**Background**

Repair shops and makers of heavy parts still mill, slot, drill and bore single pieces and small batches, where programming takes longer than cutting. They need a hand-controlled, bed-type vertical milling machine with power feeds. We plan to build 150 a year. We are a mid-sized machine builder with turning, milling, grinding, gear cutting, sheet-metal, welding, painting and electrical shops. Regular suppliers provide castings, forgings, mouldings, heat treatment and standard components.

**Goals**

- Table of at least 1,250 x 350 mm, carrying 700 kg anywhere in its travel.
- Travels of at least 850 mm lengthwise, 350 mm crosswise and 450 mm in height. The gap from spindle nose to table runs from 180 mm or less to 580 mm or more.
- A hand-fed drilling stroke of at least 90 mm, and a cutter axis that tilts 25 degrees either way.
- Spindle speeds from 35 to 1,600 rpm, with 300 N m at 200 rpm for large face mills. Remove 100 cm3 of steel a minute at that speed.
- Power feeds from 20 to 550 mm/min on all three axes, and rapid travel of 1,500 mm/min.
- Cutter forces up to 7 kN, lengthwise or crosswise.
- Positions readable to 0.01 mm on three axes; spindle runout of 0.02 mm at most.

**Constraints**

- Customers' tooling: 7:24 taper size 50 with M24 drawbar thread; table slots 18 mm wide at 100 mm pitch.
- Supply: 400 V, three phases, 32 A socket.
- At most 4,200 kg, and able to pass a door 2.4 m high.
- Chips and flood coolant all day; coolant is recovered.
- Safety to EN ISO 16090-1, electrical equipment to EN 60204-1.
- Works cost below €30,000.

**Design reasoning**

**What the cutter and the work ask of the frame**

The worst sideways load is 7 kN at the spindle nose with the head at the top. There the nose stands 880 mm above the joint between column and bed, so the joint sees 7 x 0.88 = 6.2 kN m. Eight M24 screws hold it. A crosswise pull loads the rear pair most: 6.2 kN m x 230 mm / 205,000 mm2 = about 7 kN each, where an M24 of class 8.8 is tightened to about 180.

The other hard case is a 700 kg workpiece at the end of the table's travel. I choose a table of 1400 x 400 and a travel of 950, so the table's middle moves 475 mm off centre. The saddle is 990 mm long and reaches 495 mm. A centred load therefore stays over the saddle, but only by 20 mm. Keepers under the table's ribs hold it down if the load sits further out. The bed's ways, though, end 295 mm off centre. Table and load then hang 180 mm outside them and tip the saddle, which only its keepers under those ways hold down.

**Moving the work crosswise, not the column**

A travelling column would leave the table with one motion. But column, counterweight, slide and head weigh about 1,600 kg by estimate, mostly high above their ways. Saddle, table and 700 kg of work come to about 1,400 kg, carried low. So the column is bolted down and the saddle moves 400 mm, the table's full width. The spindle stands 510 mm in front of the column's ways. At the rear end of the travel this leaves 510 - 200 - 200 = 110 mm for the head slide and the table's scale.

**Balancing half the head**

Head and slide weigh about 590 kg by estimate. Hung on the screw alone they would use 5.8 kN before any cutting. A cast-iron weight of 250 x 280 x 600 mm, about 285 kg, runs inside the column on two chains. The remaining 3 kN keeps the nut's play closed in one direction, which full balance would not. The weight moves between 790 and 1,890 mm above the floor, under chain wheels at 2,066. That keeps the machine at 2,120 mm and lets it through the door.

**Two spindle ranges**

The 7.5 kW motor gives 49.7 N m at 1,440 rpm. With a converter and one ratio, 37:61, the spindle gets 82 N m. At 200 rpm that is only 1.7 kW. A sliding pair of gears adds a 23:99 range, which gives 49.7 x 61/37 x 99/23 = 353 N m. On the bull gear's pitch radius of 124 mm this is 2.9 kN. The pointed tooth ends leave about 18 mm of full face, so at module 2.5 the tooth root sees about 190 N/mm2. Doubled for milling shocks, that is still below the fatigue limit of about 430 for case-hardened 16MnCr5. The motor has its own fan, since it turns at only 210 rpm for the slowest spindle speed.

**Quill and tilting head**

The spindle runs in a steel quill of 180 mm diameter with 105 mm of stroke. Two 7018 spindle bearings of class P4 carry the nose and a 6014 the tail; taper and seats are ground, for the sake of runout.

The head tilts 30 degrees on a spigot and is clamped by four M16 T-bolts at 215 mm radius. With the quill out and a tool 100 mm long, 7 kN acts 370 mm from the pivot: 2.6 kN m. At a friction of 0.15 each bolt must pull 20 kN, a quarter of what an M16 of class 8.8 is tightened to. A self-locking 60:1 worm holds the head while the bolts are slack.

**One feed motor for three slides**

Three servo drives with ball screws would allow simultaneous feeds. They would also need three amplifiers, and brakes, because ball screws run back. The feed itself needs little power: 7 kN x 10.4 mm/s = 73 W. The cost aim decides for one 1.1 kW motor, a nine-speed gearbox and an electromagnetic clutch for each axis. Trapezoidal screws lock themselves: Tr32x6 climbs at 3.8 degrees, below the friction angle of about 6.

The slowest feed is 935 x 30/60 x 17/73 x 18/72 x 18/72 x 20/45 x 6 = 18 mm/min; the fastest is 623. A bypass clutch gives 1,662 mm/min. At the slowest feed the change gears multiply torque 69 times, so the motor's trip cannot protect them. A slipping clutch sits behind them. Disc springs pinch the output pinion between two bronze linings: 3.8 kN x 0.1 x (14 + 25 mm) = 15 N m, or about 12 kN at a slide.

**A table screw that stands still**

A turning table screw would need its drive to travel with the table. I clamp the screw in the table's end trays instead and turn a bronze nut in the saddle. The table's and saddle's handwheels and the head's crank sit on sprung dog clutches and idle unless pushed in, so a power feed cannot spin them. Glass scales read the slides themselves, so screw play and wear stay out of the display.

**Processes at 150 a year**

- Bed, column, slide, saddle and table are sand-cast in GJL-300. Yearly volume pays for the patterns, and welded frames of this size would need long welding on every machine. Cored rooms and ribs keep most walls near 22 mm in bed and column, which holds the mass down. Ways are ground or scraped.
- Spur gears are hobbed, hardened and ground; the mitre gears' teeth are milled. Teeth that slide into mesh have pointed ends, so that they turn each other aside.
- Most shafts and all feed screws are turned from C45. Cabinet, tank and thin covers are laser-cut sheet, folded or welded where needed, which takes no press tools.
- Motors, converter, electromagnetic clutches, bearings, scales, pumps, switches and fasteners are bought.

**Chips, coolant and the guard**

Plates and a sliding cover roof the screw and shafts between the bed's ways; wipers clean the bed's and the column's ways. Coolant returns through gutters and strainers to an 18-litre floor tank. A polycarbonate screen guards the cutter. A switch reads its arm and a sensor reads its swing, in series, at every height setting.

**Order of assembly**

The bed stands on its feet first, then takes way plates, saddle and table drive. The feed box is built on the bench and slid in with its three long shafts. The table follows, then the column with its lift screw, counterweight and head slide. The head goes on with its motor and spindle, its wheel sliding into the worm. Cabinet, tank, readout and field cables come last, before the covers close.

**Check against the brief**

The model that follows does not yet have the second guard channel, the braked stop, the side trays or the stronger saddle clamp asked for below. All four hold up its release.

- Table 1400 x 400, slots 18 at 100: met.
- 700 kg: the slides are laid out for 800 kg, but that isn't proven. The pull on the saddle's keepers and their screws must be worked out before release. Edge pressure at the ends of travel is to be tested.
- Travels 950, 400 and 500; nose to table 150 to 650: met.
- Drilling stroke 105, tilt 30 degrees: met. At full stroke only about 140 mm of quill is left in its bore, so heavy milling belongs with the quill in.
- Speeds 30 to 1,800 rpm, 353 N m at 200 rpm, or about 335 after losses in gears and bearings: met by calculation.
- 100 cm3 a minute: about 120 expected at 200 rpm, to be tested. Between about 420 and 870 rpm neither range gives full power; at worst it is half.
- Feeds 18 to 623, rapid 1,662 mm/min: met. The steps are uneven; the largest ratio is from 18 to 39. The axes share one motor, so they cannot feed at different rates at once.
- 7 kN: the drives slip at about 12 kN by estimate, to be tested. The saddle's lock holds only about 1.1 kN, so its screw must hold the rest, and the play in its nut lets a reversing force shift the saddle. This stays open: the saddle needs a stronger clamp on the bed's way.
- Reading: the scales are to be ordered with 0.005 mm steps; to be tested. Runout: to be tested.
- Taper size 50 and M24 drawbar: met.
- Mass 3,660 kg, height 2,120 mm with the head lowered: met.
- Supply: 9 kW and an expected 22 A on the 32 A socket: met.
- Coolant: what the table's gutters and the bed catch is recovered. Splash off the table's ends can fall beyond the 780 mm wide bed, so there the target is missed. Removable trays on both sides of the bed must reach past the table's end trays at full travel and drain into the bed's gutter; they take floor space, and the hoses there must be led clear of them. All-day duty with chips, and the flow with the head at the top, are to be tested.
- Safety standards: not yet met; the rest is to be tested. The guard's contacts form a single channel, and opening the guard cuts the converter's supply, so run-down time must be measured. Switch and sensor need a second, monitored channel with a contactor of its own in the converter's supply, so that no single fault keeps the cutter turning with the guard open. The safety relay must stop the feeds at once, but let the converter brake the spindle before its supply opens; if a hand can still reach a turning cutter, the guard must lock until standstill.
- Works cost: not costed. The shared feed motor, trapezoidal screws, castings and folded sheet serve it, but castings, bought parts and hours have yet to be priced against the €30,000 before release.

design.py (build123d, millimetres) builds the pieces and their assembly, and ends with product, the parts list, where each made piece names the folder of its shop programs. Its other words: bodies: what moves as one, the first standing still; joins: how the copies of a body hold; joints: a tree, each at 0 in the pose drawn; stops: copies that meet at the end of a range; loops: pins that close a linkage; couples: gears, screws, belts and cables; followers: pushed along until they touch; springs: their two ends; cables: drawn only; order: each copy with the way it comes from, and how far; show: about six seconds of the product at work; carries: the load of its use; yearly: how many are made in a year; spec: the ratings, loads, sizes and flows of such a product; drives: what moves each axis; tools: tool points with their payload; harnesses: wires and cables with their ends, holds and runs, cut to length; fills: oil, gas, sand, potting or vacuum in a vessel, not drawn; tolerances: datums, sizes and fits that matter, by piece. Part 1 of 15:

FILE: design.py
"""Bed-type vertical milling machine: table 1400 x 400, size 50 spindle, 7.5 kW."""

import functools
import itertools
import math
from collections import defaultdict, namedtuple

from build123d import *


# The machine's datum: x = 0 on the column's ways, y = 0 in the middle, z = 0 on the floor.
# The six frame castings are dimensioned from it; all other pieces from their own seating face or axis.
# The table's X axis runs along y, the saddle's Y axis along x.
PX, NX, PY, NY, PZ, NZ = (1, 0, 0), (-1, 0, 0), (0, 1, 0), (0, -1, 0), (0, 0, 1), (0, 0, -1)

TABLE_OFFSET = 350
X_RANGE = (-475 - TABLE_OFFSET, 475 - TABLE_OFFSET)
Y_RANGE = (-185, 215)
Z_RANGE = (-110, 390)
QUILL_RANGE = (-75, 30)
SWIVEL = 30
GUARD_OPEN, GUARD_ARM_RANGE = 106, (-90, 0)
GUARD_DROP = QUILL_RANGE[1] - QUILL_RANGE[0]  # the screen can be lowered by the quill's whole stroke
READOUT_RANGE = (-10, 50)
STOP_PIN_R, COLLAR_PIN_R, STOP_PIN_SEAT, STOP_GROOVE = 14.5, 19.5, 15, (6.1, 5.5)

# ---- Fits
RUN, LARGE_RUN = 0.04, 0.09
PRESS = 0.03
SEAT = 0.011  # k5 to m5, under ball bearings
SNUG = 0.02  # N6 bores, for keyed hubs and for outer rings without a shoulder; the other outer rings sit in J6 bores of their own size
END_FLOAT = 0.5  # behind the free bearing of a gear shaft
END_PLAY, SHIFT_PLAY, SPIGOT_PLAY = 0.2, 0.6, 0.07
SHIFT_PIN, SHIFT_THREAD, SHIFT_COLLAR = 8, 10, 18
GIB_MID, GIB_TAPER, GIB_INSET, GIB_TRAVEL = 12, 0.01, 12, 25  # the travel takes up 0.25 of wear
GIB_INSETS = (GIB_INSET + GIB_TRAVEL, GIB_INSET)  # of a new gib's thin and thick end
GIB_COLLAR, GIB_THREAD = (19, GIB_INSET + GIB_TRAVEL + 1), 80  # depths from the casting's end
GASKET, DRAFT, TICKS = 0.5, 1.5, (5, 9)
BLEND, EDGE_ROUND = 8, 4  # inside and outside corners of the large castings
BACKLASH = 0.05  # of the module, off each tooth
TOOTH_RIDGE = 0.1  # of the module: what is left of the end of a tooth that slides into mesh

# ---- Bed
BED_REAR, BED_FRONT, BASE_HALF = -600, 1012, 390
BASE_BOTTOM, GUTTER_FLOOR, RIM_TOP, RIM_WALL = 25, 350, 425, 14
BED_WALL, SEAT_DECK, BOLT_LEDGE, DECK_RIB = 22, 26, 60, 18
SEAT_TOP, SEAT_HALF, SEAT_CORNER, WAIST_X, WAIST_HALF = 680, 282, -150, -78, 182
WAY_REAR, WAY_TOP, WAY_UNDER, WAY_OUT, WAY_IN, BODY_HALF = 52, 688, 653, 295, 138, 258
SHAFT_WALL = (232, 254)
SUMP = (-130, SHAFT_WALL[0])
BED_ROOMS = [(BED_REAR + BED_WALL, SUMP[0] - BED_WALL), SUMP, (SHAFT_WALL[1], 520), (520 + BED_WALL, BED_FRONT - BED_WALL)]
FEET = [(x, side * 335) for x in (-545, 300, 955) for side in (-1, 1)]
STRAINER_X, STRAINER_Z, PUMP_HOLE = -12, 394, (-443, -SEAT_HALF, 502)
STOP_D = 22
BED_DUCT, SADDLE_DUCT, HEAD_DUCT = (-105, 450), (708, 755), (645, 1510)  # cable ways

# ---- Column
COLUMN_HALF, COLUMN_CORNER, NECK_X, NECK_HALF = 240, -156, -95, 155
FOOT_TOP, FLARE_TOP, TOE_TOP, DECK_TOP, COLUMN_TOP = 727, 885, 750, 2015, 2118
COLUMN_LEAN = 1.7
COLUMN_WALL = 22
RAIL_IN, RAIL_OUT, RAIL_DEPTH, RAIL_BOTTOM = 98, 190, 52, 795
FOOT_BOLTS_X, FOOT_BOLT_Y, TOE_BOLT, DOWEL_X = (-539, -372, -205), 259, (-122, 197), -457
BANDS_Z, BAND_X, BAND_SIZE = (1623, 1927), -356, (380, 66)
BAR_HOLE_X, BAR_HOLES_Z = -368, (974, 1772)
CHAIN_X, CHAIN_Y, SPROCKET_R, SPROCKET_Z = 21, 120, 38, 2066
WEIGHT_X, WEIGHT_BOTTOM, WEIGHT_SIZE, WEIGHT_RODS = -325, 1180, (250, 280, 600), (-95, 95)
SPROCKETS_X = (CHAIN_X - SPROCKET_R, WEIGHT_X + SPROCKET_R)
WHEEL_BAR_Y = 152
SPROCKET_SPACER = (CHAIN_Y + 25.5, WHEEL_BAR_Y + 4)  # from the sprocket's hub to its bearing
LIFT_X, LIFT_LUG, STEADY_Z, STEADY_PAD = -45, (1100, 1180), 1674, NECK_X + 4
LIFT_SHOULDER, MITRE_DRIP = TOE_TOP - 8, (-15, 28, 720)

# ---- Saddle and table
TABLE_X, TABLE_TOP, TABLE_SIZE = 495, 910, (400, 1400, 95)
SLOT_PITCH = 100
TRAY_LENGTH, TRAY_FLANGE = 322, 22
DOG_SLOT_Z = -58
SADDLE_REAR, SADDLE_FRONT, SADDLE_HALF, SADDLE_FOOT, SADDLE_KNEE = 295, 757, 495, 640, 358
SADDLE_TOP = TABLE_TOP - TABLE_SIZE[2]
SADDLE_MID = (SADDLE_REAR + SADDLE_FRONT) / 2
GUIDE_REAR, GUIDE_FRONT, GUIDE_DEPTH = -110, 98, 25  # the table's guide ribs, from its middle
TROUGH_FLOOR, TUNNEL_TOP = 727, 712
NECK, NECK_WIDTH, LUG_X = (455, 573), 186, 528.2  # the saddle's lug between the bed's ways
X_SCREW_Z, CROSS_Z, X_NUT_Y, X_WHEEL_Y = 820, 745, -50, 440
NUT_BLOCK_Y, NUT_BLOCK, NUT_FOOT, NUT_SHIM = 28, (-12, 42), (74, 32), 1  # a block's place from the nut, its faces, its foot's half width and height
NUT_DOWELS, NUT_OIL_R = [(-27, 12, -12), (27, 12, -12)], 27.5
TROUGH_PAD, SWITCH_DUCT_Z = ((421, NECK[1]), (-114, NECK_WIDTH / 2 + 14), (694, TUNNEL_TOP)), 763
APRON, APRON_HALF = (-35, 20), 114.5
X_LEVER, TRIP_ANGLE = (737, 10), 42
X_LOCKS_Y, X_LOCK_Z = (-141, 259), 801
SADDLE_LOCK_Y, CLAMP_LIP = -WAY_OUT - 13, 18  # the screw stands close to the way, and the lip is narrow
PANEL_Y, PANEL_Z, PANEL_ROOM = -324, 752, 74
SLIDING_COVER, COVER_RANGE = (165, 910), (-117, 100)
TABLE_GUTTER, END_POCKET, TUNNEL = (153, 178, 25), (615, 675, 34), (55, 45)  # from, to, depth; half width, depth of its roof
DRAIN_WELL = (80, 46, 76)  # length, width and depth of the well in the far pocket
DRAIN_X, DRAIN_Y, DRAIN_DROP = DRAIN_WELL[0] / 2 + 4 - TABLE_GUTTER[1], sum(END_POCKET[:2]) / 2, 58
KEEPER_SLOT, RIB_INNER, TRAY_PARTING = (135, 18), 63, -32  # half width, height
OIL_GROOVE, OIL_WAY_Y, OIL_WAYS_X, OIL_DUCT = (4, 1.5), 215, (340, 650), (200, 761)
SADDLE_ROOMS, SADDLE_ROOF = [(-205, -90), (105, 245), (267, 395)], 762  # cored under the front way
SADDLE_EYES = [(430, -300, TROUGH_FLOOR), (560, 300, TROUGH_FLOOR)]  # M12 for eye bolts

# ---- Head
SLIDE_HALF, SLIDE_BOTTOM, SLIDE_TOP = 245, 976, 1578
SWIVEL_Z, SWIVEL_FACE, FLANGE_FRONT, FLANGE_R, T_BOLT_R = 1335, 67, 120, 242, 215
SPIGOT_D, SPIGOT_LENGTH, SPIGOT_BORE, SWIVEL_STOP_R = 200, 30, 110, 150
WORM_MODULE, WORM_TEETH, WORM_D, WORM_WHEEL_WIDTH, WORM_HALF, WORM_PIN = 3, 60, 38, 24, 41, 33
WORM_X, WORM_Z = SWIVEL_FACE - SPIGOT_LENGTH - WORM_WHEEL_WIDTH / 2, SWIVEL_Z - (WORM_MODULE * WORM_TEETH + WORM_D) / 2
HEAD_HALF, HEAD_FRONT, HEAD_BOTTOM, HEAD_TOP, HEAD_CHAMFER = 175, 700, 1250, 1775, 30
TOWER_REAR, BREAST_X, BREAST_TOP = 428, 704, 1578
HEAD_WALL, GEAR_FLOOR, HEAD_DECK, MOTOR_SEAT = 16, 1522, 1655, 1680
THROAT, MOTOR_X = 510, 235
NOSE_Z, QUILL_Z, QUILL_D, QUILL_LENGTH, SPINDLE_LENGTH = 1140, 1190, 180, 280, 650
HEAD_MODULE, MOTOR_TEETH, LAY_TEETH, HIGH_TEETH, LOW_TEETH, BULL_TEETH = 2.5, 37, 61, 61, 23, 99
LAY_X = MOTOR_X + HEAD_MODULE * (MOTOR_TEETH + LAY_TEETH) / 2
LAY_WHEEL_Z, CLUSTER_Z, CLUSTER_GROOVE, RANGE_SHIFT = 1620, 1585, 81, 38
HIGH_FACE, RANGE_NEUTRAL, PAST_CENTRE = 14, 2, 10
RANGE_LEVER = (THROAT + 30, CLUSTER_Z + CLUSTER_GROOVE - RANGE_SHIFT / 2)
RANGE_PIN_X = RANGE_LEVER[0] + RANGE_SHIFT / 2 * math.tan(math.radians(PAST_CENTRE))
GEAR_ROOM_FLOOR = GEAR_FLOOR + 18
HEAD_OIL_LEVEL, SLEEVE_TAIL, PUMP_LEAD = GEAR_ROOM_FLOOR + 22, 11, (615, 1618)
OIL_WELL, WELL_FLOOR = ((225, 310), (-62, HEAD_HALF - HEAD_WALL - 2)), GEAR_ROOM_FLOOR - 52
CORE_WINDOWS = [(300, 1358), (500, 1435)]  # in the head's far wall
QUILL_OIL_Z, DRIP_Z, BUSH_OIL_Z = 1352, 1517, 1271
TOWER_SEAL, NOSE_SPIGOT, NOSE_GAP = (3, 2.6), 3, 0.6  # the seal free, as drawn, and squeezed
FORK_ROD, FORK_ROD_ENDS, FORK_BLADE, FORK_PAD, FORK_BACK = (80, 112), (15, 7), 13, 30, 130  # from the spindle's axis
FORK_SLOT = ((-26, RANGE_PIN_X - THROAT - RUN), SHIFT_PIN + 2 * RUN, 16)  # the pin's run, width, depth
QUILL_SCREW, QUILL_WHEEL_Z, QUILL_ARM_Z, QUILL_FLAT = (650, 50), 1341, 1455, 86
QUILL_LOCK = (-104, 1328)
QUILL_KEY_Z, QUILL_WALL, TAIL_BEARING_Z = 1348, 18, 240
HEAD_PANEL_Z, DISPLAY_AT, POT_AT = 1415, (-36, 43), (-18, -78)
BOX_X, BOX_Z, BOX_SIZE = 595, 1550, (150, 200, 75)
GUARD_PIVOT, GUARD_CRANK, GUARD_CRANK_ANGLE, GUARD_BOTTOM, GUARD_HEIGHT = (664, -289), 95, 126, 1030, 195
GUARD_BLOCK = (1333, 1396)
GUARD_SLEEVE_D, GUARD_COLLAR, GUARD_CLAMP_Z, GUARD_THREAD = 28, (40, 19), GUARD_BLOCK[1] - GUARD_BLOCK[0] + 12, (-12, -1)
GUARD_LEAD = (-82, 74, 30)  # where the interlock's lead turns inside the bracket
GUARD_ROD, GUARD_BEND = [(0, 345), (0, -55), (GUARD_CRANK, -55), (GUARD_CRANK, GUARD_BOTTOM - GUARD_BLOCK[0] - 3)], 32
GUARD_LINE = [(11, 11), (78, 78), (78, 345), (11, 412)]

# ---- Feed box: shafts run along x and are placed by (y, z); lengths on them count from the joint face
FEED_FACE, FEED_FRONT, FEED_LEFT, FEED_RIGHT, FEED_BOTTOM, FEED_TOP = 1030, 1200, -140, 122, 245, 715
FEED_WALL, FEED_INNER, TUB_BACK, TUB_FLOOR = 12, 153, -125, -105
LEFT_CHEEK, RIGHT_CHEEK, FEED_LEVER_X = -208, 180, 1115
Y_SCREW, X_SHAFT, Y_WHEEL = (-48, 650), (48, 650), (-120, 650)
Z_SHAFT = (0, 650 - math.sqrt(105**2 - 48**2))
CRANK_SHAFT = (72 * math.cos(math.radians(20)), Z_SHAFT[1] + 72 * math.sin(math.radians(20)))
OUT_SHAFT = (0, Z_SHAFT[1] - 80)
MID_SHAFT = (0, OUT_SHAFT[1] - 95)
THIRD_SHAFT = (-math.sqrt(67.5**2 - 47.5**2), OUT_SHAFT[1] - 47.5)
FIRST_DROP = (78.75**2 - 67.5**2 + 95**2) / 190
FIRST_SHAFT = (math.sqrt(78.75**2 - FIRST_DROP**2), OUT_SHAFT[1] - FIRST_DROP)
FEED_MOTOR = (FIRST_SHAFT[0], FIRST_SHAFT[1] - 67.5)
MOTOR_PLANE, WHEEL_PLANE, CLUTCH_PLANE, HAND_PLANE, LIFT_HUB = -100, 1, 13, 120, 16
MID_GEARS = {73: 13, 45: 45, 60: 77, 18: 109, 37: 141}  # teeth: place on the middle shaft
TRIPLE_PITCH, TRIPLE_SHIFT = 11, 21
FIRST_TRIPLE, STUB_D, STUB_BORE = 45, 25, 22.5  # its length; tips of its stub teeth, and bore of the rings on them
ENTERING = {"First triple": [NZ], "Gear ring 45": [NZ, PZ], "Gear ring 30": [PZ], "Third triple": [NZ], "Gear ring 72": [NZ, PZ], "Gear ring 53": [PZ],
            "Change gear 73": [PZ], "Change gear 45": [NZ, PZ], "Change gear 60": [NZ, PZ], "Middle shaft": [NZ, PZ], "Change gear 37": [NZ],
            "High gear": [PZ], "Lay wheel": [NZ], "Bull gear": [NZ], "Layshaft": [PZ]}  # the ends at which teeth slide into mesh
TRIPLE_HUB_R = 19  # beside the shift groove
VEE_STARTS = {"Gear ring 30": TRIPLE_HUB_R + 3.2, "Third triple": TRIPLE_HUB_R + 3.2, "Middle shaft": 12.2}  # where a hub keeps the pointing cutter further out
HAND_JOURNAL = 22  # larger than the gear's seat, which has to pass its bore
FIRST_LEVER, THIRD_LEVER = (1101, 378), (1128, 356)
MITRE_TEETH, LIFT_MITRE_TEETH = (2.5, 20), (3, 24)  # module and number
MITRE_BACK, LIFT_MITRE_BACK = 33, 48  # apex to the back of the hub
MITRE_FACE, LIFT_MITRE_FACE = 17.5, 25.2  # apex to the front of the hub
CLUTCH_GAP, BRUSH_LEAD = 0.3, 36
SLIP_WIDTH, SLIP_LINING, SLIP_D, SLIP_COLLAR_D, SLIP_SPRING, SLIP_SPRINGS = 14, 1.5, 68, 35, 2.77, 5
SLIP_COLLAR = (WHEEL_PLANE + 10, CLUTCH_PLANE + 1)
SLIP_SEAT = SLIP_COLLAR[1] + SLIP_LINING
SLIP_PLATE = 2 * SLIP_WIDTH + SLIP_LINING
SCREW_BOSS, SCREW_BEARINGS, CAP_GAP = -56, (-40, -25, -10), 0.3  # back, middle and front of the saddle screw's two 7205
MAGNET, SLIP_RING_R, SLIP_RING_Z = (10 + CLUTCH_GAP, 40), 41, 36  # from the back of a clutch's armature
ECCENTRIC, ECCENTRIC_D, DETENT_R, DETENT_DEPTH = 2, 34, 30, 1
WHEEL_PUSH, WHEEL_GAP, DOG_PIN_Z, WHEEL_SPRING = 5, 5.5, 3.5, (7.5, 23.5)  # the feed handwheels' dog clutch

# ---- Cabinet, tank, readout
CABINET_Z, CABINET_SIZE, DOOR_DEPTH, SHEET = 1337, (600, 1000, 230), 24.5, 1.5
VENT_HEIGHTS, HINGE_HEIGHTS = (-386, 386), (-280, 280)
EARTH_SPOT_D, EARTH_SPOT_DEPTH = 30, 2  # under the frame's earth screw
RAIL_HEIGHTS, RAIL_HALF, FAN_DEPTH = (-17.5, -192.5, -350), 208, 38
LANES, RISER_X, DUCT_WIDTH, DUCT_HEIGHT, DUCT_SLOT, DUCT_PITCH = (70, -105, -280), 230, 40, 60, 10, 18  # three ducts across the plate, one up each side
DUCT_HALF = RISER_X - DUCT_WIDTH / 2
TRUNK_X = 170  # where the head's conduit leaves the cabinet's roof
TANK_AT, TANK_SIZE = (40, -646), (376, 416, 298)
RETURN_X, RETURN_Z, WEIR_X, WEIR_HEIGHT = 195, 66, 50, 70
PUMP_X, SHELF_Z, SHELF, OVERFLOW_Z = -50, 155, 4, 135  # the overflow keeps the coolant under the pump's shelf
READOUT_PIVOT, READOUT_ARMS, READOUT_ANGLES = (-290, 290, 1362), (345, 525), (56, 7)

# ---- Standard sizes
PITCH = {3: 0.5, 4: 0.7, 5: 0.8, 6: 1, 8: 1.25, 10: 1.5, 12: 1.75, 16: 2, 20: 2.5, 24: 3}
CLEARANCE = {3: 3.4, 4: 4.5, 5: 5.5, 6: 6.6, 8: 9, 10: 11, 12: 13.5, 16: 17.5, 24: 26}
CAP_HEAD = {4: (7, 3), 5: (8.5, 4), 6: (10, 5), 8: (13, 6), 10: (16, 8), 12: (18, 10), 24: (36, 19)}  # ISO 4762
KEY = {20: (6, 6, 3.5, 2.8), 24: (8, 7, 4, 3.3), 35: (10, 8, 5, 3.3), 38: (10, 8, 5, 3.3),  # DIN 6885: width, height, depth in shaft and hub
       34: (5, 5, 3, 2.3), 52: (6, 6, 3.5, 2.8), 110: (10, 8, 5, 3.3)}  # smaller keys in hollow sleeves
CIRCLIP = {20: (19, 1.2, 2.6), 32: (30.3, 1.5, 3.6), 70: (67, 2.5, 6.6)}  # DIN 471: groove diameter, thickness, width of the ring
BEARING = {"6002": (15, 32, 9), "6004": (20, 42, 12), "6005": (25, 47, 12), "6014": (70, 110, 20),
           "6206": (30, 62, 16), "6201": (12, 32, 10), "7018": (90, 140, 24), "7205": (25, 52, 15), "30206": (30, 62, 17.25), "32909": (45, 68, 15)}
SPLINE_16, SPLINE_22, FLANK_PLAY = (6, 13, 16, 3.5), (6, 18, 22, 5), 0.12  # ISO 14, sliding fit
SPLINE_48, SPLINE_82 = (6, 42, 48, 12), (6, 72, 82, 16)  # DIN 5472
LEAD_NUTS = {"Lift nut": (44, 68, 70, (76, 96)), "Saddle nut": (32, 50, 44, (80, 60))}  # ISO 2904 thread, body, length, flange
GLAND_LENGTH, GLAND_THREAD, CORD_D, LEAD_D = {32: 36, 16: 22}, 11, 18, 6
GLANDS = {"Gland M16": (16, LEAD_D, 9), "Conduit gland M16": (16, 11, 13), "Gland M32": (32, 26, 22), "Trunk gland M32": (32, 26, 26),
          "Cord grip M32": (32, CORD_D, 0)}  # thread (EN 60423), passage, bore of the corrugated conduit that it takes
ELBOW_R, ELBOW_SOCKET = 72, 24  # the screened motor cable's bend
CLIP_D, CLIP_REACH, GROMMET_D = 11, 13, 10  # DIN 3016 clip, and its screw from the cable; a grommet's hole
TIE_BRIDGE, TIE_SCREW = 5.5, 10  # a tie mount's height, and its screw from the bridge
STRIPS = {"Box terminals": (20, 5), "Terminal strip": (18, 6)}  # ways, pitch
CLAMP_ROWS = (-6.9, -2.3, 2.3, 6.9)  # of the box terminals
BUSH_D, BUSH_BORE = 23, 20.04  # ISO 3547, on shafts of 20; the bore as fitted, which passes the gears' seats

SIDES = ((-1, NY), (1, PY))
ADD, CUT, KEEP = Mode.ADD, Mode.SUBTRACT, Mode.INTERSECT
UP = (Align.CENTER, Align.CENTER, Align.MIN)
DATUM = Location()


# ======================================================================== Features

def at(point, way=PZ, turn=0):
    """A seat at point that faces way; on an upright face its y points up."""
    across = PX if way in (PZ, NZ) else Vector(PZ).cross(Vector(way))
    return Location(Plane(point, x_dir=across, z_dir=way)) * Rot(0, 0, turn)


def lying(point, up, along):
    """A seat that faces up, with its x along a cable."""
    return Location(Plane(point, x_dir=along, z_dir=up))


def conduit_d(bore):
    return round(1.3 * bore + 1, 1)


def both(half, middle=0):
    return (middle - half, middle + half)


def grid(xs, ys, z=0):
    return [(x, y, z) for x in xs for y in ys]


def rectangle(us, vs, r=0):
    return [(us[0], vs[0], r), (us[1], vs[0], r), (us[1], vs[1], r), (us[0], vs[1], r)]


def polar(r, degrees):
    return (r * math.cos(math.radians(degrees)), r * math.sin(math.radians(degrees)))


def circle_of(d, n, start=0, z=0):
    return [(*polar(d / 2, start + 360 * k / n), z) for k in range(n)]


def mirrored(points, index=0):
    """A closed outline from its one half: coordinate index changes its sign on the way back."""
    return [*points, *[tuple(-v if i == index else v for i, v in enumerate(p)) for p in reversed(points)]]


def outline(points):
    """A sketch through (u, v) or (u, v, corner radius)."""
    with BuildSketch() as drawn:
        Polygon(*[p[:2] for p in points], align=None)
        for u, v, radius in (p for p in points if len(p) > 2 and p[2]):
            fillet(drawn.vertices().sort_by_distance((u, v, 0))[0], radius)
    return drawn.sketch


def raised(sketch, span, mode=ADD, place=DATUM):
    plane = Plane(place).offset(min(span))
    extrude(plane * sketch, abs(span[1] - span[0]), dir=plane.z_dir, mode=mode)


def prism(axis, points, span, mode=ADD, place=DATUM):
    """An outline extruded along X (y, z), Y (x, z) or Z (x, y)."""
    plane = {"X": Plane.YZ, "Y": Plane.XZ, "Z": Plane.XY}[axis]
    raised(outline(points), [-s for s in span] if axis == "Y" else span, mode, place * Location(plane))


def block(xs, ys, zs, mode=ADD, r=0, axis="Z", place=DATUM):
    """A box between limits; r rounds the edges along axis."""
    us, vs, span = {"X": (ys, zs, xs), "Y": (xs, zs, ys), "Z": (xs, ys, zs)}[axis]
    prism(axis, rectangle(us, vs, r), span, mode, place)


def room(axis, points, span, r, mode=CUT):
    """A cored hollow, with all its corners rounded."""
    with BuildPart() as hollow:
        prism(axis, points, span)
        fillet(hollow.edges(), r)
    add(hollow.part, mode=mode)


def box_room(xs, ys, zs, r, mode=CUT):
    room("Z", rectangle(xs, ys), zs, r, mode)


def edges_in(builder, xs, ys, zs):
    """The edges that lie wholly between limits."""
    def between(edge):
        box = edge.bounding_box()
        return all(min(span) - 0.01 <= low and high <= max(span) + 0.01 for span, low, high in zip((xs, ys, zs), box.min, box.max))

    return builder.edges().filter_by(between)


def blend(builder, r, *points):
    """Fillets the edges that run through the points."""
    fillet([builder.edges().sort_by_distance(p)[0] for p in points], r)


def drafted(axis, points, start, end, mode=ADD, angle=DRAFT):
    """As prism, but narrowing from start to end, so that it leaves the sand."""
    plane, sign = {"X": (Plane.YZ, 1), "Y": (Plane.XZ, -1), "Z": (Plane.XY, 1)}[axis]
    face = (plane.offset(sign * start) * outline(points)).face()
    way = plane.z_dir * math.copysign(1, sign * (end - start))
    extrude(face if face.normal_at().dot(way) > 0 else -face, abs(end - start), taper=angle, mode=mode)


def rounds(d, span, places=((0, 0, 0),), mode=ADD):
    """Cylinders along each place's z."""
    with Locations(*places), Locations((0, 0, min(span))):
        Cylinder(d / 2, abs(span[1] - span[0]), align=UP, mode=mode)


def bores(d, span, places=((0, 0, 0),)):
    rounds(d, span, places, CUT)


def turned(profile, mode=ADD, place=DATUM):
    """A profile (r, z) revolved about the place's z."""
    revolve(place * (Plane.XZ * outline(profile)), Axis(place.position, Plane(place).z_dir), mode=mode)


def stepped(start, steps, edge=0.5):
    """A shaft from start through (diameter, end of that step), with both ends chamfered."""
    profile, z = [], start
    for d, end in steps:
        profile += [(d / 2, z), (d / 2, end)]
        z = end
    first, last = steps[0][0] / 2, steps[-1][0] / 2
    turned([(0, start), (first - edge, start), (first, start + edge), *profile[1:-1], (last, z - edge), (last - edge, z), (0, z)])


def clip_groove(face, way=1, d=20, land=20 - RUN):
    """The steps of a shaft for a circlip that lies against a hub's face, beyond it (1) or before it (-1)."""
    root, width = CIRCLIP[d][0], CIRCLIP[d][1] + 0.1
    return [(root, face + width)] if way > 0 else [(land, face - width), (root, face)]


def hexagon(flats, span, mode=ADD, place=DATUM):
    prism("Z", [polar(flats / math.sqrt(3), 60 * k) for k in range(6)], span, mode, place)


def arc_slot(radius, width, angles, span, place=DATUM):
    """A curved groove about the place's z, in which a stop pin runs from end to end."""
    with BuildSketch() as groove:
        SlotArc(Edge.make_three_point_arc(*[polar(radius, a) for a in (angles[0], sum(angles) / 2, angles[1])]), width)
    raised(groove.sketch, span, CUT, place)


def ticks(places, short, long, every=5):
    """Engraved scale lines that run along each place's y."""
    for length, chosen in ((long, places[::every]), (short, [p for k, p in enumerate(places) if k % every])):
        with Locations(*chosen):
            Box(0.5, length, 0.6, align=(Align.CENTER, Align.MIN, Align.CENTER), mode=CUT)


def folded(line, t, r=None):
    """The section of a sheet that lies to the left of line, bent with inside radius r."""
    r = r or t
    corners = [Vector(p) for p in line]
    runs = [(b - a).normalized() for a, b in zip(corners, corners[1:])]
    near, far = [], []
    for p, a, b in zip(corners, [runs[0], *runs], [*runs, runs[-1]]):
        q = p + Vector(PZ).cross(a + b) * (t / (1 + a.dot(b)))
        bend = a.cross(b).Z
        radii = (0, 0) if abs(bend) < 1e-9 else (r + t, r) if bend > 0 else (r, r + t)
        near.append((p.X, p.Y, radii[0]))
        far.append((q.X, q.Y, radii[1]))
    return near + far[::-1]


def pan(length, width, height, t):
    """A sheet with four flanges folded up, relieved at the corners."""
    for axis, across, along in (("Y", length / 2, width / 2), ("X", width / 2, length / 2)):
        prism(axis, folded([(-across, height), (-across, 0), (across, 0), (across, height)], t), both(along - 2.5 * t))
        for side in (-1, 1):
            wall = [(side * across, 2.5 * t), (side * across, height), (side * (across - t), height), (side * (across - t), 2.5 * t)]
            prism(axis, wall, both(along - t - 0.2))


def tooth_half(module, teeth, radius, backlash):
    """Half the angle, in degrees, that a 20 degree involute tooth spans at radius."""
    pitch, pressure = module * teeth / 2, math.radians(20)
    roll = math.acos(min(1, pitch * math.cos(pressure) / radius))
    return math.degrees((math.pi * module / 2 - backlash) / (2 * pitch) + math.tan(pressure) - pressure - math.tan(roll) + roll)


def toothed(teeth, flank, root, sector=False):
    """A wheel's outline from one flank, given as (radius, half angle) from foot to tip; a tooth lies on +x. sector: that tooth's share only."""
    edges, step = [], 360 / teeth
    (foot, wide), (tip, narrow) = flank[0], flank[-1]
    for a in (k * step for k in range(1 if sector else teeth)):
        for side in (-1, 1):
            edges.append(Edge.make_spline([Vector(polar(r, a + side * half)) for r, half in flank]))
            if foot > root:
                edges.append(Edge.make_line(polar(root, a + side * wide), polar(foot, a + side * wide)))
        edges.append(Edge.make_three_point_arc(polar(tip, a - narrow), polar(tip, a), polar(tip, a + narrow)))
        edges.append(Edge.make_three_point_arc(polar(root, a + wide), polar(root, a + step / 2), polar(root, a + step - wide)))
    if sector:
        edges.pop()
        for side in (-1, 1):
            edges.append(Edge.make_three_point_arc(*[polar(root, side * a) for a in (wide, (wide + step / 2) / 2, step / 2)]))
            edges.append(Edge.make_line((0, 0), polar(root, side * step / 2)))
    return Face(Wire(edges))


@functools.cache
def spur(module, teeth, sector=False):
    pitch = module * teeth / 2
    root, tip = pitch - 1.25 * module, pitch + module
    foot = max(root, pitch * math.cos(math.radians(20)))
    radii = [foot + (tip - foot) * share for share in (0, 0.12, 0.35, 0.65, 1)]
    return toothed(teeth, [(r, tooth_half(module, teeth, r, BACKLASH * module)) for r in radii], root, sector)


def tooth_vee(name, module, teeth):
    """Radius and depth of the inner and outer end of the 90 degree groove that runs along each gap."""
    pitch = module * teeth / 2
    return [(r, r * math.tan(math.pi / teeth) - TOOTH_RIDGE * module / 2) for r in (VEE_STARTS.get(name, pitch - module), pitch + 1.5 * module)]


def pointed(name, module, teeth, span, turn=0):
    """A wheel whose teeth are pointed at the ends that slide into mesh, so that they turn each other aside: one tooth, and a pattern of it."""
    half, ends = 180 / teeth, tooth_vee(name, module, teeth)
    with BuildPart(mode=Mode.PRIVATE) as vee:
        loft([Plane.YZ.offset(r) * outline([(0, -depth), (depth + 0.05, 0.05), (-depth - 0.05, 0.05)]).face() for r, depth in ends], ruled=True)
        r, depth = ends[0]
        revolve(Plane.YZ.offset(r) * outline([(0, -depth), (depth + 0.05, 0.05), (0, 0.05)]), Axis((r, 0, 0), PZ), 180)
    with BuildPart(mode=Mode.PRIVATE) as tooth:
        raised(spur(module, teeth, sector=True), span)
        add([at((0, 0, span[way == PZ]), way, gap) * vee.part for way in ENTERING[name] for gap in both(half)], mode=CUT)
    skin = [face for face in tooth.faces() if face.distance_to((0, 0, sum(span) / 2)) > 1]
    add(Solid(Shell([Rot(0, 0, turn + 2 * half * k) * face for k in range(teeth) for face in skin])))


@functools.cache
def splined(size, shaft=False):
    """A straight-sided spline, centred on its outside; the shaft's section takes the play."""
    count, minor, major, width = size
    with BuildSketch() as drawn:
        with PolarLocations(major / 4, count):
            Rectangle(major / 2 + 1, width - FLANK_PLAY * shaft)
        Circle((major - (RUN if major < 50 else LARGE_RUN) * shaft) / 2, mode=KEEP)
        Circle((minor - RUN * shaft) / 2)
    return drawn.sketch


def spline_foot(size):
    """Half a gap's width, and the height of its flat root, on a milled shaft."""
    count, minor, _, width = size
    return polar((minor - RUN) / 2, 90 - 180 / count + math.degrees(math.asin((width - FLANK_PLAY) / (minor - RUN))))


def milled_spline(size, span, turn=0):
    """The ribs of a spline shaft, with flat roots between them."""
    side, foot = spline_foot(size)
    with BuildSketch() as ribs:
        add(splined(size, shaft=True))
        with PolarLocations(foot + 1, size[0], 180 / size[0]):
            Rectangle(2, 2 * side, mode=CUT)
    raised(ribs.sketch, span, place=Rot(0, 0, turn))


def oil_ways(grooves):
    cuts = []
    for seat, length, swing, (d, depth) in grooves:
        corners = [Vector(p) for p in zigzag(length, swing)]
        with BuildSketch() as groove:
            for a, b in zip(corners, corners[1:]):
                SlotCenterPoint((a + b) / 2, b, OIL_GROOVE[0])
        with BuildPart() as way:
            raised(groove.sketch, (-OIL_GROOVE[1], 0))
            rounds(d, (-depth, 0))
        cuts.append(seat * way.part)
    add(cuts, mode=CUT)


def keyed_bore(d, span, tight=0):
    width, _, _, depth = KEY[d]
    with BuildSketch() as hole:
        Circle((d - tight) / 2)
        Rectangle(d / 2 + depth, width, align=(Align.MIN, Align.CENTER))
    raised(hole.sketch, span, CUT)


def keyways(shaft):
    for d, length, seat in KEYS[shaft].seats:
        width, height = KEY[d][:2]
        with BuildSketch() as slot:
            SlotOverall(length, width)
        raised(slot.sketch, (0, height), CUT, seat)


def clear(*labels):
    """The screw holes, and their counterbores, of the piece that these fastenings hold."""
    for screws in (FIXINGS[label] for label in labels):
        bores(CLEARANCE[screws.d], (-screws.grip, 0), screws.seats)
        if screws.sunk:
            bores(CAP_HEAD[screws.d][0] + (1 if screws.d < 8 else 2), (0, screws.sunk), screws.seats)


def tap(*labels, on=DATUM):
    """The tapped holes of these fastenings, in the piece that stands at on."""
    holes = []
    for screws in (FIXINGS[label] for label in labels):
        depth = screws.length + math.ceil(2 * PITCH[screws.d])
        hole = Solid.make_cylinder(screws.d / 2, depth - screws.grip, Plane.XY.offset(-depth))
        holes += [on.inverse() * place * hole for place in screws.places]
    add(holes, mode=CUT)


def pillar_holes(host):
    """The tapped holes for the clips' pillars on a copy."""
    bores(6, (-11, 0), seats_of([name for name in HOLDERS[host] if name in every("Pillar M6x60")], WHERE[host]))


def pierce(*labels, on=DATUM):
    """Clearance holes for screws that pass on into nuts."""
    for screws in (FIXINGS[label] for label in labels):
        bores(CLEARANCE[screws.d], (-screws.length, -screws.grip), [on.inverse() * p for p in screws.places])


def seats_of(names, on=DATUM):
    return [on.inverse() * WHERE[name] for name in names]


def gib_outline(length, insets=(0, 0)):
    thin, thick = insets[0] - length / 2, length / 2 - insets[1]
    return [(thin, 0), (thick, 0), (thick, gib_back(thick)), (thin, gib_back(thin))]


def gib_back(along):
    return GIB_MID + GIB_TAPER * along


def gib_seat(name):
    place, length, height = GIBS[name]
    prism("Z", gib_outline(length), (0, height), CUT, place)
    for screw, inset in zip(FIXINGS[name].places, GIB_INSETS):
        bores(GIB_COLLAR[0], (inset - GIB_COLLAR[1], inset), [screw])
        bores(FIXINGS[name].d, (inset - GIB_THREAD, 0), [screw])


def column_back(z):
    return BED_REAR + (z - SEAT_TOP) * math.tan(math.radians(COLUMN_LEAN))


# ======================================================================== Layout: where each copy stands, and what it moves with

WHERE, BODIES, FIXINGS, KEYS, RACES, JOINS = {}, {"frame": []}, {}, {}, {}, []
Fixing = namedtuple("Fixing", "d length grip sunk seats places names nuts")
Keys = namedtuple("Keys", "seats names")
Lever = namedtuple("Lever", "hub pin rod knob")


def every(piece):
    return [name for name in WHERE if name.rpartition("-")[0] == piece]


def lay(piece, body, *places):
    """Adds copies of a piece to a body, and gives their names."""
    names = [f"{piece}-{len(every(piece)) + k + 1}" for k in range(len(places))]
    WHERE.update(zip(names, places))
    BODIES.setdefault(body, []).extend(names)
    return names


def join(kind, other, *names):
    JOINS.extend([name, other, kind] for name in names)


def body_of(name):
    return next(body for body, names in BODIES.items() if name in names)


def fix(held, screw, pattern, grip, sunk=0, way=PZ, label=None, nut_behind=0):
    """Screws through every copy of the piece held. pattern: points of its seating face; grip: its thickness under the heads."""
    d, length = (int(size) for size in screw.rpartition("M")[2].split("x"))
    seats = [(p if isinstance(p, Location) else at(p, way)) * Pos(0, 0, grip) for p in pattern]
    places = [WHERE[name] * seat for name in every(held) for seat in seats]
    bodies = [body_of(name) for name in every(held) for _ in seats]
    names = [lay(screw, body, place)[0] for body, place in zip(bodies, places)]
    nuts = [lay(f"Nut M{d}", body, place * at((0, 0, -grip - nut_behind), NZ))[0] for body, place in zip(bodies, places) if nut_behind]
    FIXINGS[label or held] = Fixing(d, length, grip, sunk, seats, places, names, nuts)


def key(shaft, *keys):
    """Parallel keys (shaft diameter, length, middle, turn) in every copy of a shaft."""
    seats = [(d, length, Rot(0, 0, turn) * at((d / 2 - KEY[d][2], 0, z), PX, 90)) for d, length, z, turn in keys]
    KEYS[shaft] = Keys(seats, [lay(f"Key {KEY[d][0]}x{length}", body_of(name), WHERE[name] * seat)[0] for name in every(shaft) for d, length, seat in seats])


def race(label, number, shaft, housing, place):
    """A rolling bearing that stands on place, pressed onto its shaft and into its housing."""
    inner, = lay(f"Bearing {number} inner", body_of(shaft), place)
    outer, = lay(f"Bearing {number} outer", body_of(housing), place)
    join("press", shaft, inner)
    join("press", housing, outer)
    RACES[label] = [inner, outer]


def pressed(piece, onto, place):
    name, = lay(piece, body_of(onto), place)
    join("press", onto, name)
    return name


def gib(name, body, place, length, height):
    """A taper gib, trapped between two collar screws."""
    GIBS[name] = (place, length, height)
    lay(name, body, place)
    ends = zip((GIB_INSETS[0] - length / 2, length / 2 - GIB_INSETS[1]), (NX, PX))
    fix(name, "Gib screw M8x40", [at((end, gib_back(end) + 6.5, height / 2), way) for end, way in ends], 0)


def lever(body, shaft, place, hub="Lever hub", rod="Lever rod"):
    """A hub pinned to its shaft, with rod and knob along the place's x."""
    radius, _, rod_z = HUBS[hub != "Lever hub"]
    hub, = lay(hub, body, place)
    pin = pressed("Pin 4x40", hub, place * at((0, -20, HUB_PIN), PY))
    join("press", shaft, pin)
    root = place * at((radius - 2, 0, rod_z), PX)
    LEVERS[body] = Lever(hub, pin, *lay(rod, body, root), *lay("Lever knob", body, root * Pos(0, 0, RODS[rod])))


def lock(body, screw, place, handle="Lock handle"):
    name, = lay(screw, body, place)
    pressed(handle, name, place * at((-10, 0, 32), PX))


def handwheel(shaft, place, piece="Handwheel", body=None):
    body, grip = body or body_of(shaft), (CRANK_RADIUS, 0, CRANK_FACE) if piece == "Crank" else (WHEEL_HANDLE, 0, WHEEL_FACE)
    WHEELS[shaft] = [*lay(piece, body, place), *lay("Washer M12", body_of(shaft), place * Pos(0, 0, WHEEL_HUB)),
                     *lay("Dome nut M12", body_of(shaft), place * Pos(0, 0, WHEEL_HUB + 2.5)), *lay("Handle", body, place * Pos(grip))]

def feed_handwheel(shaft, seat, body, piece="Feed handwheel"):
    """It runs free on its shaft, and takes the shaft's cross pin only while it is pushed in against its spring."""
    place = WHERE[shaft] * Pos(0, 0, seat + WHEEL_GAP)
    handwheel(shaft, place, piece, body)
    WHEELS[shaft][:0] = [pressed("Dog pin", shaft, place * at((-18, 0, DOG_PIN_Z), PX)), *lay("Shim 20x28", body_of(shaft), place * Pos(0, 0, WHEEL_SPRING[0] - 1)),
                         *lay("Wheel spring", body_of(shaft), place * Pos(0, 0, WHEEL_SPRING[0]))]


def circlips(shaft, *faces, d=20):
    """Circlips against hub faces (place along the shaft, side)."""
    CLIPS[shaft] = lay(f"Circlip {d}", body_of(shaft), *[WHERE[shaft] * at((0, 0, z), PZ if way > 0 else NZ) for z, way in faces])


def retained(mitre, face=MITRE_FACE):
    """A washer and screw in the shaft's end keep a mitre gear on. Like all screws that turn with a shaft, it is set with thread lock."""
    place = WHERE[mitre] * at((0, 0, face), NZ)
    RETAINERS[mitre] = [*lay("Mitre washer", body_of(mitre), place), *lay("Countersunk screw M5x16", body_of(mitre), place * Pos(0, 0, MITRE_WASHER))]


def detent(name, body, cam, place):
    """A spring plunger whose ball, with its tip on place, drops into the cam."""
    lay("Ball plunger", body, place)
    DETENTS[name] = [*lay("Plunger ball", f"{name} detent", place), cam]


def through_wall(label, piece, thread, body, wall, *places):
    """A gland or button in a sheet, with its ring nut behind."""
    THROUGH[label] = (lay(piece, body, *places), lay(f"Ring nut M{thread}", body, *[p * at((0, 0, -wall), NZ) for p in places]))


def holder(piece, host, *places):
    """Clips, tie mounts or their pillars on a copy."""
    names = lay(piece, body_of(host), *places)
    HOLDERS.setdefault(host, []).extend(names)
    return names


def raised_clip(host, place):
    """A clip on a pillar that stands on place."""
    holder("Pillar M6x60", host, place)
    return holder("Cable clip", host, place * Pos(0, CLIP_REACH, 60))[0]


def on_shaft(centre, along=0, turn=0):
    return at((FEED_FACE + along, *centre), PX, turn)


def mesh(centre, teeth, turn, other_centre, other_teeth):
    """The turn at which a second wheel meshes with the first."""
    line = math.degrees(math.atan2(other_centre[1] - centre[1], other_centre[0] - centre[0]))
    return (line + 180 + 180 / other_teeth - (turn - line) * teeth / other_teeth) % (360 / other_teeth)


def clutch(gear, shaft, place):
    GEAR_BUSHES[gear] = pressed("Shaft bush", gear, WHERE[gear])
    closed = body_of(gear) == body_of(shaft)
    armature, magnet = pressed("Clutch armature", gear, place * Pos(0, 0, CLUTCH_GAP * closed)), pressed("Clutch magnet", shaft, place)
    if closed:
        join("magnet", magnet, armature)


GIBS, LEVERS, THROUGH, WHEELS, CLIPS, RETAINERS, DETENTS, GEAR_BUSHES = {}, {}, {}, {}, {}, {}, {}, {}
HOLDERS = {}
MITRE_WASHER = 4
HUBS, HUB_PIN = {False: (23, 46, 31), True: (30, 56, 43)}, 12  # radius, height, height of the rod
RODS = {"Lever rod": 72, "Long lever rod": 150}
LOCK_HANDLES = {"Lock handle": 99, "Long lock handle": 148}
WHEEL_HUB, WHEEL_FACE, WHEEL_HANDLE = 36, 52, 82
CRANK_RADIUS, CRANK_BACK, CRANK_FACE, CRANK_SQUARE = 248, 72, 91, 17
CRANK_SOCKET, SOCKET_LENGTH = (14, 39), 97  # pushed in, the crank's arm passes 26 clear of the handwheel's handle
FLIP = Rot(180, 0, 0)

# ---- Bed
lay("Bed", "frame", DATUM)
lay("Levelling foot", "frame", *[Pos(x, y, 0) for x, y in FEET])
lay("Strainer", "frame", *[at((STRAINER_X, side * WAIST_HALF, STRAINER_Z), way) for side, way in SIDES])
fix("Strainer", "Button screw M4x8", grid(both(52), [37]), SHEET)
lay("Bed round cover", "frame", *[at((x, side * y, z), way) for x, y, z in [(-352, SEAT_HALF, 494), (703, BASE_HALF, 192)] for side, way in SIDES],
    at((BED_REAR, *Z_SHAFT), NX))  # the last shuts the boring bar's way to the lift shaft's seat
lay("Round cover", "frame", *[at((BAR_HOLE_X, side * COLUMN_HALF, z), way) for z in BAR_HOLES_Z for side, way in SIDES])
for name in ("Bed round cover", "Round cover"):
    fix(name, "Button screw M5x10", [(0, 45, 0)], 2)
lay("Stop sleeve", "frame", *[at((x, -BODY_HALF, 628), NY) for x in (SADDLE_REAR + Y_RANGE[0] - STOP_D / 2, SADDLE_FRONT + Y_RANGE[1] + STOP_D / 2)],
    *[at((-69, -NECK_HALF, z), NY) for z in (SLIDE_BOTTOM + Z_RANGE[0] - STOP_D / 2, SLIDE_TOP + Z_RANGE[1] + STOP_D / 2)])
fix("Stop sleeve", "Cap screw M12x35", [(0, 0, 0)], 18)
lay("Trip dog", "frame", at((942, -BODY_HALF, 585), NY, 180), at((490, -BODY_HALF, 585), NY))  # they trip 4 before the stops
fix("Trip dog", "Cap screw M6x16", [(-24, 0, 0), (-6, 0, 0)], 6, sunk=14)
lay("Upper dog", "frame", at((-171, -COLUMN_HALF, 1757), NY))
lay("Lower dog", "frame", at((-171, -COLUMN_HALF, 1239), NY))  # both trip 5 before the stops
fix("Upper dog", "Cap screw M6x16", [(-3, 22, 0), (-3, 0, 0)], 6, sunk=19)
fix("Lower dog", "Cap screw M6x16", [(-3, -22, 0), (-3, 0, 0)], 6, sunk=19)
lay("Gland plate", "frame", at((700, -BODY_HALF - 12, 518), NY))
fix("Gland plate", "Button screw M5x10", grid(both(42), both(32)), 3)
through_wall("bed conduit", "Gland M32", 32, "frame", 3, WHERE["Gland plate-1"] * Pos(-8, 8, 3))
through_wall("bed cable", "Gland M16", 16, "frame", 3, WHERE["Gland plate-1"] * Pos(20, -18, 3))
REAR_CONDUITS = {"power": ("Trunk gland M32", 190), "control": ("Gland M32", 60)}  # gland, and how far toward the near side
REAR_GLANDS = [lay(piece, "frame", at((BED_REAR, -side, 470), NX))[0] for piece, side in REAR_CONDUITS.values()]
COOLANT_GLAND, = lay("Conduit gland M16", "frame", at(PUMP_HOLE, NY) * Pos(0, 0, GLAND_THREAD - BED_WALL))  # sunk in the wall
lay("Rear way plate", "frame", Pos(WAY_REAR, 0, WAY_TOP))
lay("Front way plate", "frame", at((BED_FRONT, 0, WAY_TOP), PZ, 180))
lay("Cover guide", "frame", *[at(((72 + BED_FRONT) / 2, side * 130, WAY_TOP), PZ, 90 - 90 * side) for side, _ in SIDES])
fix("Cover guide", "Cap screw M5x20", grid((-440, -290, 0, 290, 440), [0]), 12, sunk=8)
lay("Sliding cover", "sliding cover", Pos(SLIDING_COVER[0], 0, WAY_TOP + 2))
lay("Bridge plate", "frame", Pos(0, 0, SEAT_TOP))
fix("Bridge plate", "Cap screw M6x16", grid([30], both(158)), 6, sunk=16)
# On the far side a hatch opens on the feed motor, and a clean-out on the coolant sump
MOTOR_HATCH, CLEAN_OUT = (212, 232), at((60, BASE_HALF, 110), PY, 90)
HATCH_COVER = (MOTOR_HATCH[0] + 16, MOTOR_HATCH[1] + 36, 2)
lay("Motor hatch", "frame", at((872, BASE_HALF, 196), PY))
fix("Motor hatch", "Button screw M5x10", grid((-95, 0, 95), both(MOTOR_HATCH[1] / 2 + 10)), 2)

# ---- Column, lift screw and counterweight
lay("Column", "frame", DATUM)
FOOT_BOLTS = grid(FOOT_BOLTS_X, both(FOOT_BOLT_Y), SEAT_TOP) + grid([TOE_BOLT[0]], both(TOE_BOLT[1]), SEAT_TOP)
lay("Washer M24", "frame", *[Pos(x, y, FOOT_TOP) for x, y, _ in FOOT_BOLTS])
fix("Column", "Cap screw M24x90", FOOT_BOLTS, FOOT_TOP - SEAT_TOP + 4)
join("press", "Bed-1", *lay("Dowel 16x80", "frame", *[Pos(DOWEL_X, y, SEAT_TOP - 25) for y in both(262)]))
lay("Rating plate", "frame", at((BAND_X, -COLUMN_HALF, 2050), NY))
fix("Rating plate", "Button screw M4x8", grid(both(92), both(40)), 1)
lay("Lift screw", "lift screw", at((LIFT_X, 0, SEAT_TOP), PZ, 7.5))
race("lift upper", "30206", "Lift screw-1", "Column-1", Pos(LIFT_X, 0, LIFT_SHOULDER - 17.25))
race("lift lower", "30206", "Lift screw-1", "Column-1", at((LIFT_X, 0, SEAT_TOP + 17.25), NZ))
lay("Locknut KMK6", "lift screw", at((LIFT_X, 0, SEAT_TOP), NZ))
# A flinger and a seal shut the thrust bearings' grease room
pressed("Shaft seal 35x62x7", "Column-1", at((LIFT_X, 0, TOE_TOP), NZ))
pressed("Flinger", "Lift screw-1", Pos(LIFT_X, 0, TOE_TOP + 1.5))
key("Lift screw", (20, 20, Z_SHAFT[1] - SEAT_TOP + 37, 0))
retained(pressed("Lift mitre gear", "Lift screw-1", at((LIFT_X, 0, Z_SHAFT[1]), PZ, 7.5)), LIFT_MITRE_FACE)
lay("Screw steady", "frame", Pos(LIFT_X, 0, STEADY_Z))
fix("Screw steady", "Cap screw M10x30", grid([STEADY_PAD - LIFT_X], both(44)), 16, way=PX)
race("lift top", "6004", "Lift screw-1", "Screw steady-1", Pos(LIFT_X, 0, STEADY_Z - 6))
circlips("Lift screw-1", (STEADY_Z + 6 - SEAT_TOP, 1))
lay("Counterweight", "counterweight", Pos(WEIGHT_X, 0, WEIGHT_BOTTOM))
lay("Chain anchor", "counterweight", *[Pos(WEIGHT_X, y, WEIGHT_BOTTOM + WEIGHT_SIZE[2]) for y in both(CHAIN_Y)])
lay("Weight guide", "counterweight", *[at((WEIGHT_X + x, 0, WEIGHT_BOTTOM + z), way) for z, way in ((0, NZ), (WEIGHT_SIZE[2], PZ)) for x in WEIGHT_RODS])
fix("Weight guide", "Cap screw M8x25", grid([0], both(32)), 10)
lay("Weight rod", "frame", *[Pos(WEIGHT_X + x, 0, SEAT_TOP + 10) for x in WEIGHT_RODS])
lay("Rod strap", "frame", Pos(WEIGHT_X, 0, DECK_TOP))
fix("Rod strap", "Cap screw M8x25", grid(both(150), [0]), 10)
fix("Rod strap", "Cap screw M8x25", grid(WEIGHT_RODS, [0]), 10, label="Weight rod")
lay("Wheel bar", "frame", *[Pos(0, y, DECK_TOP) for y in both(WHEEL_BAR_Y + 10)])
fix("Wheel bar", "Cap screw M8x30", grid((-335, -240, -135), [0]), 15, sunk=70)
for k, (x, body) in enumerate(zip(SPROCKETS_X, ("front sprockets", "rear sprockets"))):
    axle, = lay("Sprocket shaft", body, at((x, 0, SPROCKET_Z), PY))
    for (side, way), bar in zip(SIDES, every("Wheel bar")):
        pressed("Sprocket", axle, at((x, side * (CHAIN_Y - 4.5), SPROCKET_Z), way))
        lay("Sprocket spacer", body, at((x, side * SPROCKET_SPACER[0], SPROCKET_Z), way))
        race(f"{body} {side}", "6004", axle, bar, at((x, side * SPROCKET_SPACER[1], SPROCKET_Z), way))
lay("Column hood", "frame", Pos(0, 0, COLUMN_TOP))
fix("Column hood", "Button screw M5x10", grid((-520, -190), both(COLUMN_HALF - 11)), 2)
lay("Oil pump", "frame", at((-245, COLUMN_HALF, 990), PY))
fix("Oil pump", "Cap screw M6x16", grid(both(45), [78]), 4)

# ---- Head slide
SLIDE_MID = (SLIDE_BOTTOM + SLIDE_TOP) / 2
lay("Head slide", "slide", DATUM)
lay("Slide keeper", "slide", *[at((-RAIL_DEPTH - RUN, side * 225, SLIDE_MID), NX, 90 + 90 * side) for side, _ in SIDES])
fix("Slide keeper", "Cap screw M12x35", grid([0], (-240, -130, 0, 130, 240)), 17, sunk=13)
gib("Slide gib", "slide", at((0, RAIL_OUT + RUN, SLIDE_MID), NX, 90), SLIDE_TOP - SLIDE_BOTTOM, RAIL_DEPTH + RUN)
lay("Lift nut", "slide", at((LIFT_X, 0, LIFT_LUG[0]), NZ))
fix("Lift nut", "Cap screw M8x30", grid(both(25), both(38)), 15)
lay("Chain anchor", "slide", *[Pos(CHAIN_X, y, SLIDE_TOP) for y in both(CHAIN_Y)])
lay("Slide wiper", "slide", Pos(0, RAIL_OUT, SLIDE_TOP))
lay("Slide wiper left", "slide", Pos(0, -RAIL_OUT, SLIDE_TOP))
fix("Slide wiper", "Button screw M5x16", [(-45, 42, 0), (12, 30, 0), (12, -35, 0)], 6)
fix("Slide wiper left", "Button screw M5x16", [(-45, -42, 0), (12, -30, 0), (12, 35, 0)], 6)
lock("slide lock", "Short lock screw", at((-RAIL_DEPTH / 2, RAIL_OUT + RUN + gib_back(1150 + 4 - SLIDE_MID) + 50, 1150), PY, -90))
lay("Switch plate", "slide", at((-67, -SLIDE_HALF, 1355), NY))
fix("Switch plate", "Cap screw M6x16", grid([0], both(22)), 4)
lay("Limit switch", "slide", WHERE["Switch plate-1"] * at((-45, 3, 4), PZ, 180))
lay("Limit plunger", "slide plunger", WHERE["Limit switch-1"] * at((49, 0, 10), NX))
fix("Limit switch", "Cap screw M4x35", grid([0], both(17)), 31)
lay("Hose clip", "slide", at((-25, -SLIDE_HALF, 1524), NY, -55), at((-17, -SLIDE_HALF, 1023), NY, 180))
SLIDE_NIPPLES = lay("Oil nipple", "slide", *[at((-20, -SLIDE_HALF, z), NY) for z in (1106, 1448)])

# ---- Saddle
lay("Saddle", "saddle", DATUM)
lay("Saddle keeper", "saddle", at((SADDLE_MID, 335, SADDLE_FOOT), NZ, 180))
fix("Saddle keeper", "Cap screw M10x30", grid((-200, -65, 65, 200), [0]), 14, sunk=11)
lay("Short keeper", "saddle", *[at((x, -335, SADDLE_FOOT), NZ) for x in both(132, SADDLE_MID)])
fix("Short keeper", "Cap screw M10x30", grid(both(70), [0]), 14, sunk=11)
lay("Clamp block", "saddle", at((SADDLE_MID, -335, SADDLE_FOOT), NZ))
lock("saddle lock", "Short lock screw", at((SADDLE_MID, SADDLE_LOCK_Y, SADDLE_FOOT - 28), NZ, -5), "Long lock handle")
gib("Saddle gib", "saddle", Pos(SADDLE_MID, WAY_OUT + RUN, SADDLE_FOOT), SADDLE_FRONT - SADDLE_REAR, WAY_TOP - SADDLE_FOOT)
gib("Table gib", "saddle", at((TABLE_X + GUIDE_FRONT + RUN, 0, SADDLE_TOP - GUIDE_DEPTH), PZ, -90), 2 * SADDLE_HALF, GUIDE_DEPTH)
for y, body in zip(X_LOCKS_Y, ("left table lock", "right table lock")):
    lock(body, "Lock screw", at((TABLE_X + GUIDE_FRONT + RUN + gib_back(4 - y) + 160, y, X_LOCK_Z), PX, -105 if y < 0 else -60))
lay("Saddle wiper", "saddle", at((SADDLE_FRONT, WAY_OUT, WAY_TOP), PX), at((SADDLE_REAR, -WAY_OUT, WAY_TOP), NX))
lay("Saddle wiper left", "saddle", at((SADDLE_FRONT, -WAY_OUT, WAY_TOP), PX), at((SADDLE_REAR, WAY_OUT, WAY_TOP), NX))
fix("Saddle wiper", "Button screw M5x16", [(-115, 11, 0), (-15, 11, 0), (22, -4, 0)], 6)
fix("Saddle wiper left", "Button screw M5x16", [(115, 11, 0), (15, 11, 0), (-22, -4, 0)], 6)
lay("Cover apron", "saddle", at((SADDLE_REAR, 0, TUNNEL_TOP), NZ), at((SADDLE_FRONT - 25, 0, TUNNEL_TOP), NZ, 180))
fix("Cover apron", "Cap screw M5x20", grid([11], both(100)), 12, sunk=8)
lay("Saddle nut", "saddle", at((NECK[1], *Y_SCREW), PX))
fix("Saddle nut", "Cap screw M8x25", grid(both(30), both(20)), 12)
lay("Saddle cover", "saddle", at((SADDLE_FRONT, X_LEVER[1], 761), PX))
fix("Saddle cover", "Cap screw M6x16", grid(both(89), both(36)), 4, sunk=6)
TROUGH_FILL = (-122, 742)
TROUGH_NIPPLES = lay("Oil nipple", "saddle", at((SADDLE_FRONT, *TROUGH_FILL), PX), Pos(730, TROUGH_FILL[0], SADDLE_TOP))
lay("Saddle panel", "saddle", at((SADDLE_FRONT + 2, PANEL_Y, PANEL_Z), PX))
lay("Panel visor", "saddle", at((SADDLE_FRONT, PANEL_Y, PANEL_Z), PX))
fix("Saddle panel", "Button screw M4x12", grid(both(110), both(28)), 2)
PANEL_HOLES = [WHERE["Saddle panel-1"] * Pos(x, 4, 2) for x in (-90, -34, 22, 78)]
through_wall("selector", "Selector switch", 22, "saddle", 2, PANEL_HOLES[0])
through_wall("saddle buttons", "Push button", 22, "saddle", 2, *PANEL_HOLES[1:3])
through_wall("stop", "Emergency stop", 22, "saddle", 2, PANEL_HOLES[3])
SADDLE_GLAND, = lay("Gland M32", "saddle", at((SADDLE_DUCT[0], -SADDLE_HALF, SADDLE_DUCT[1]), NY))
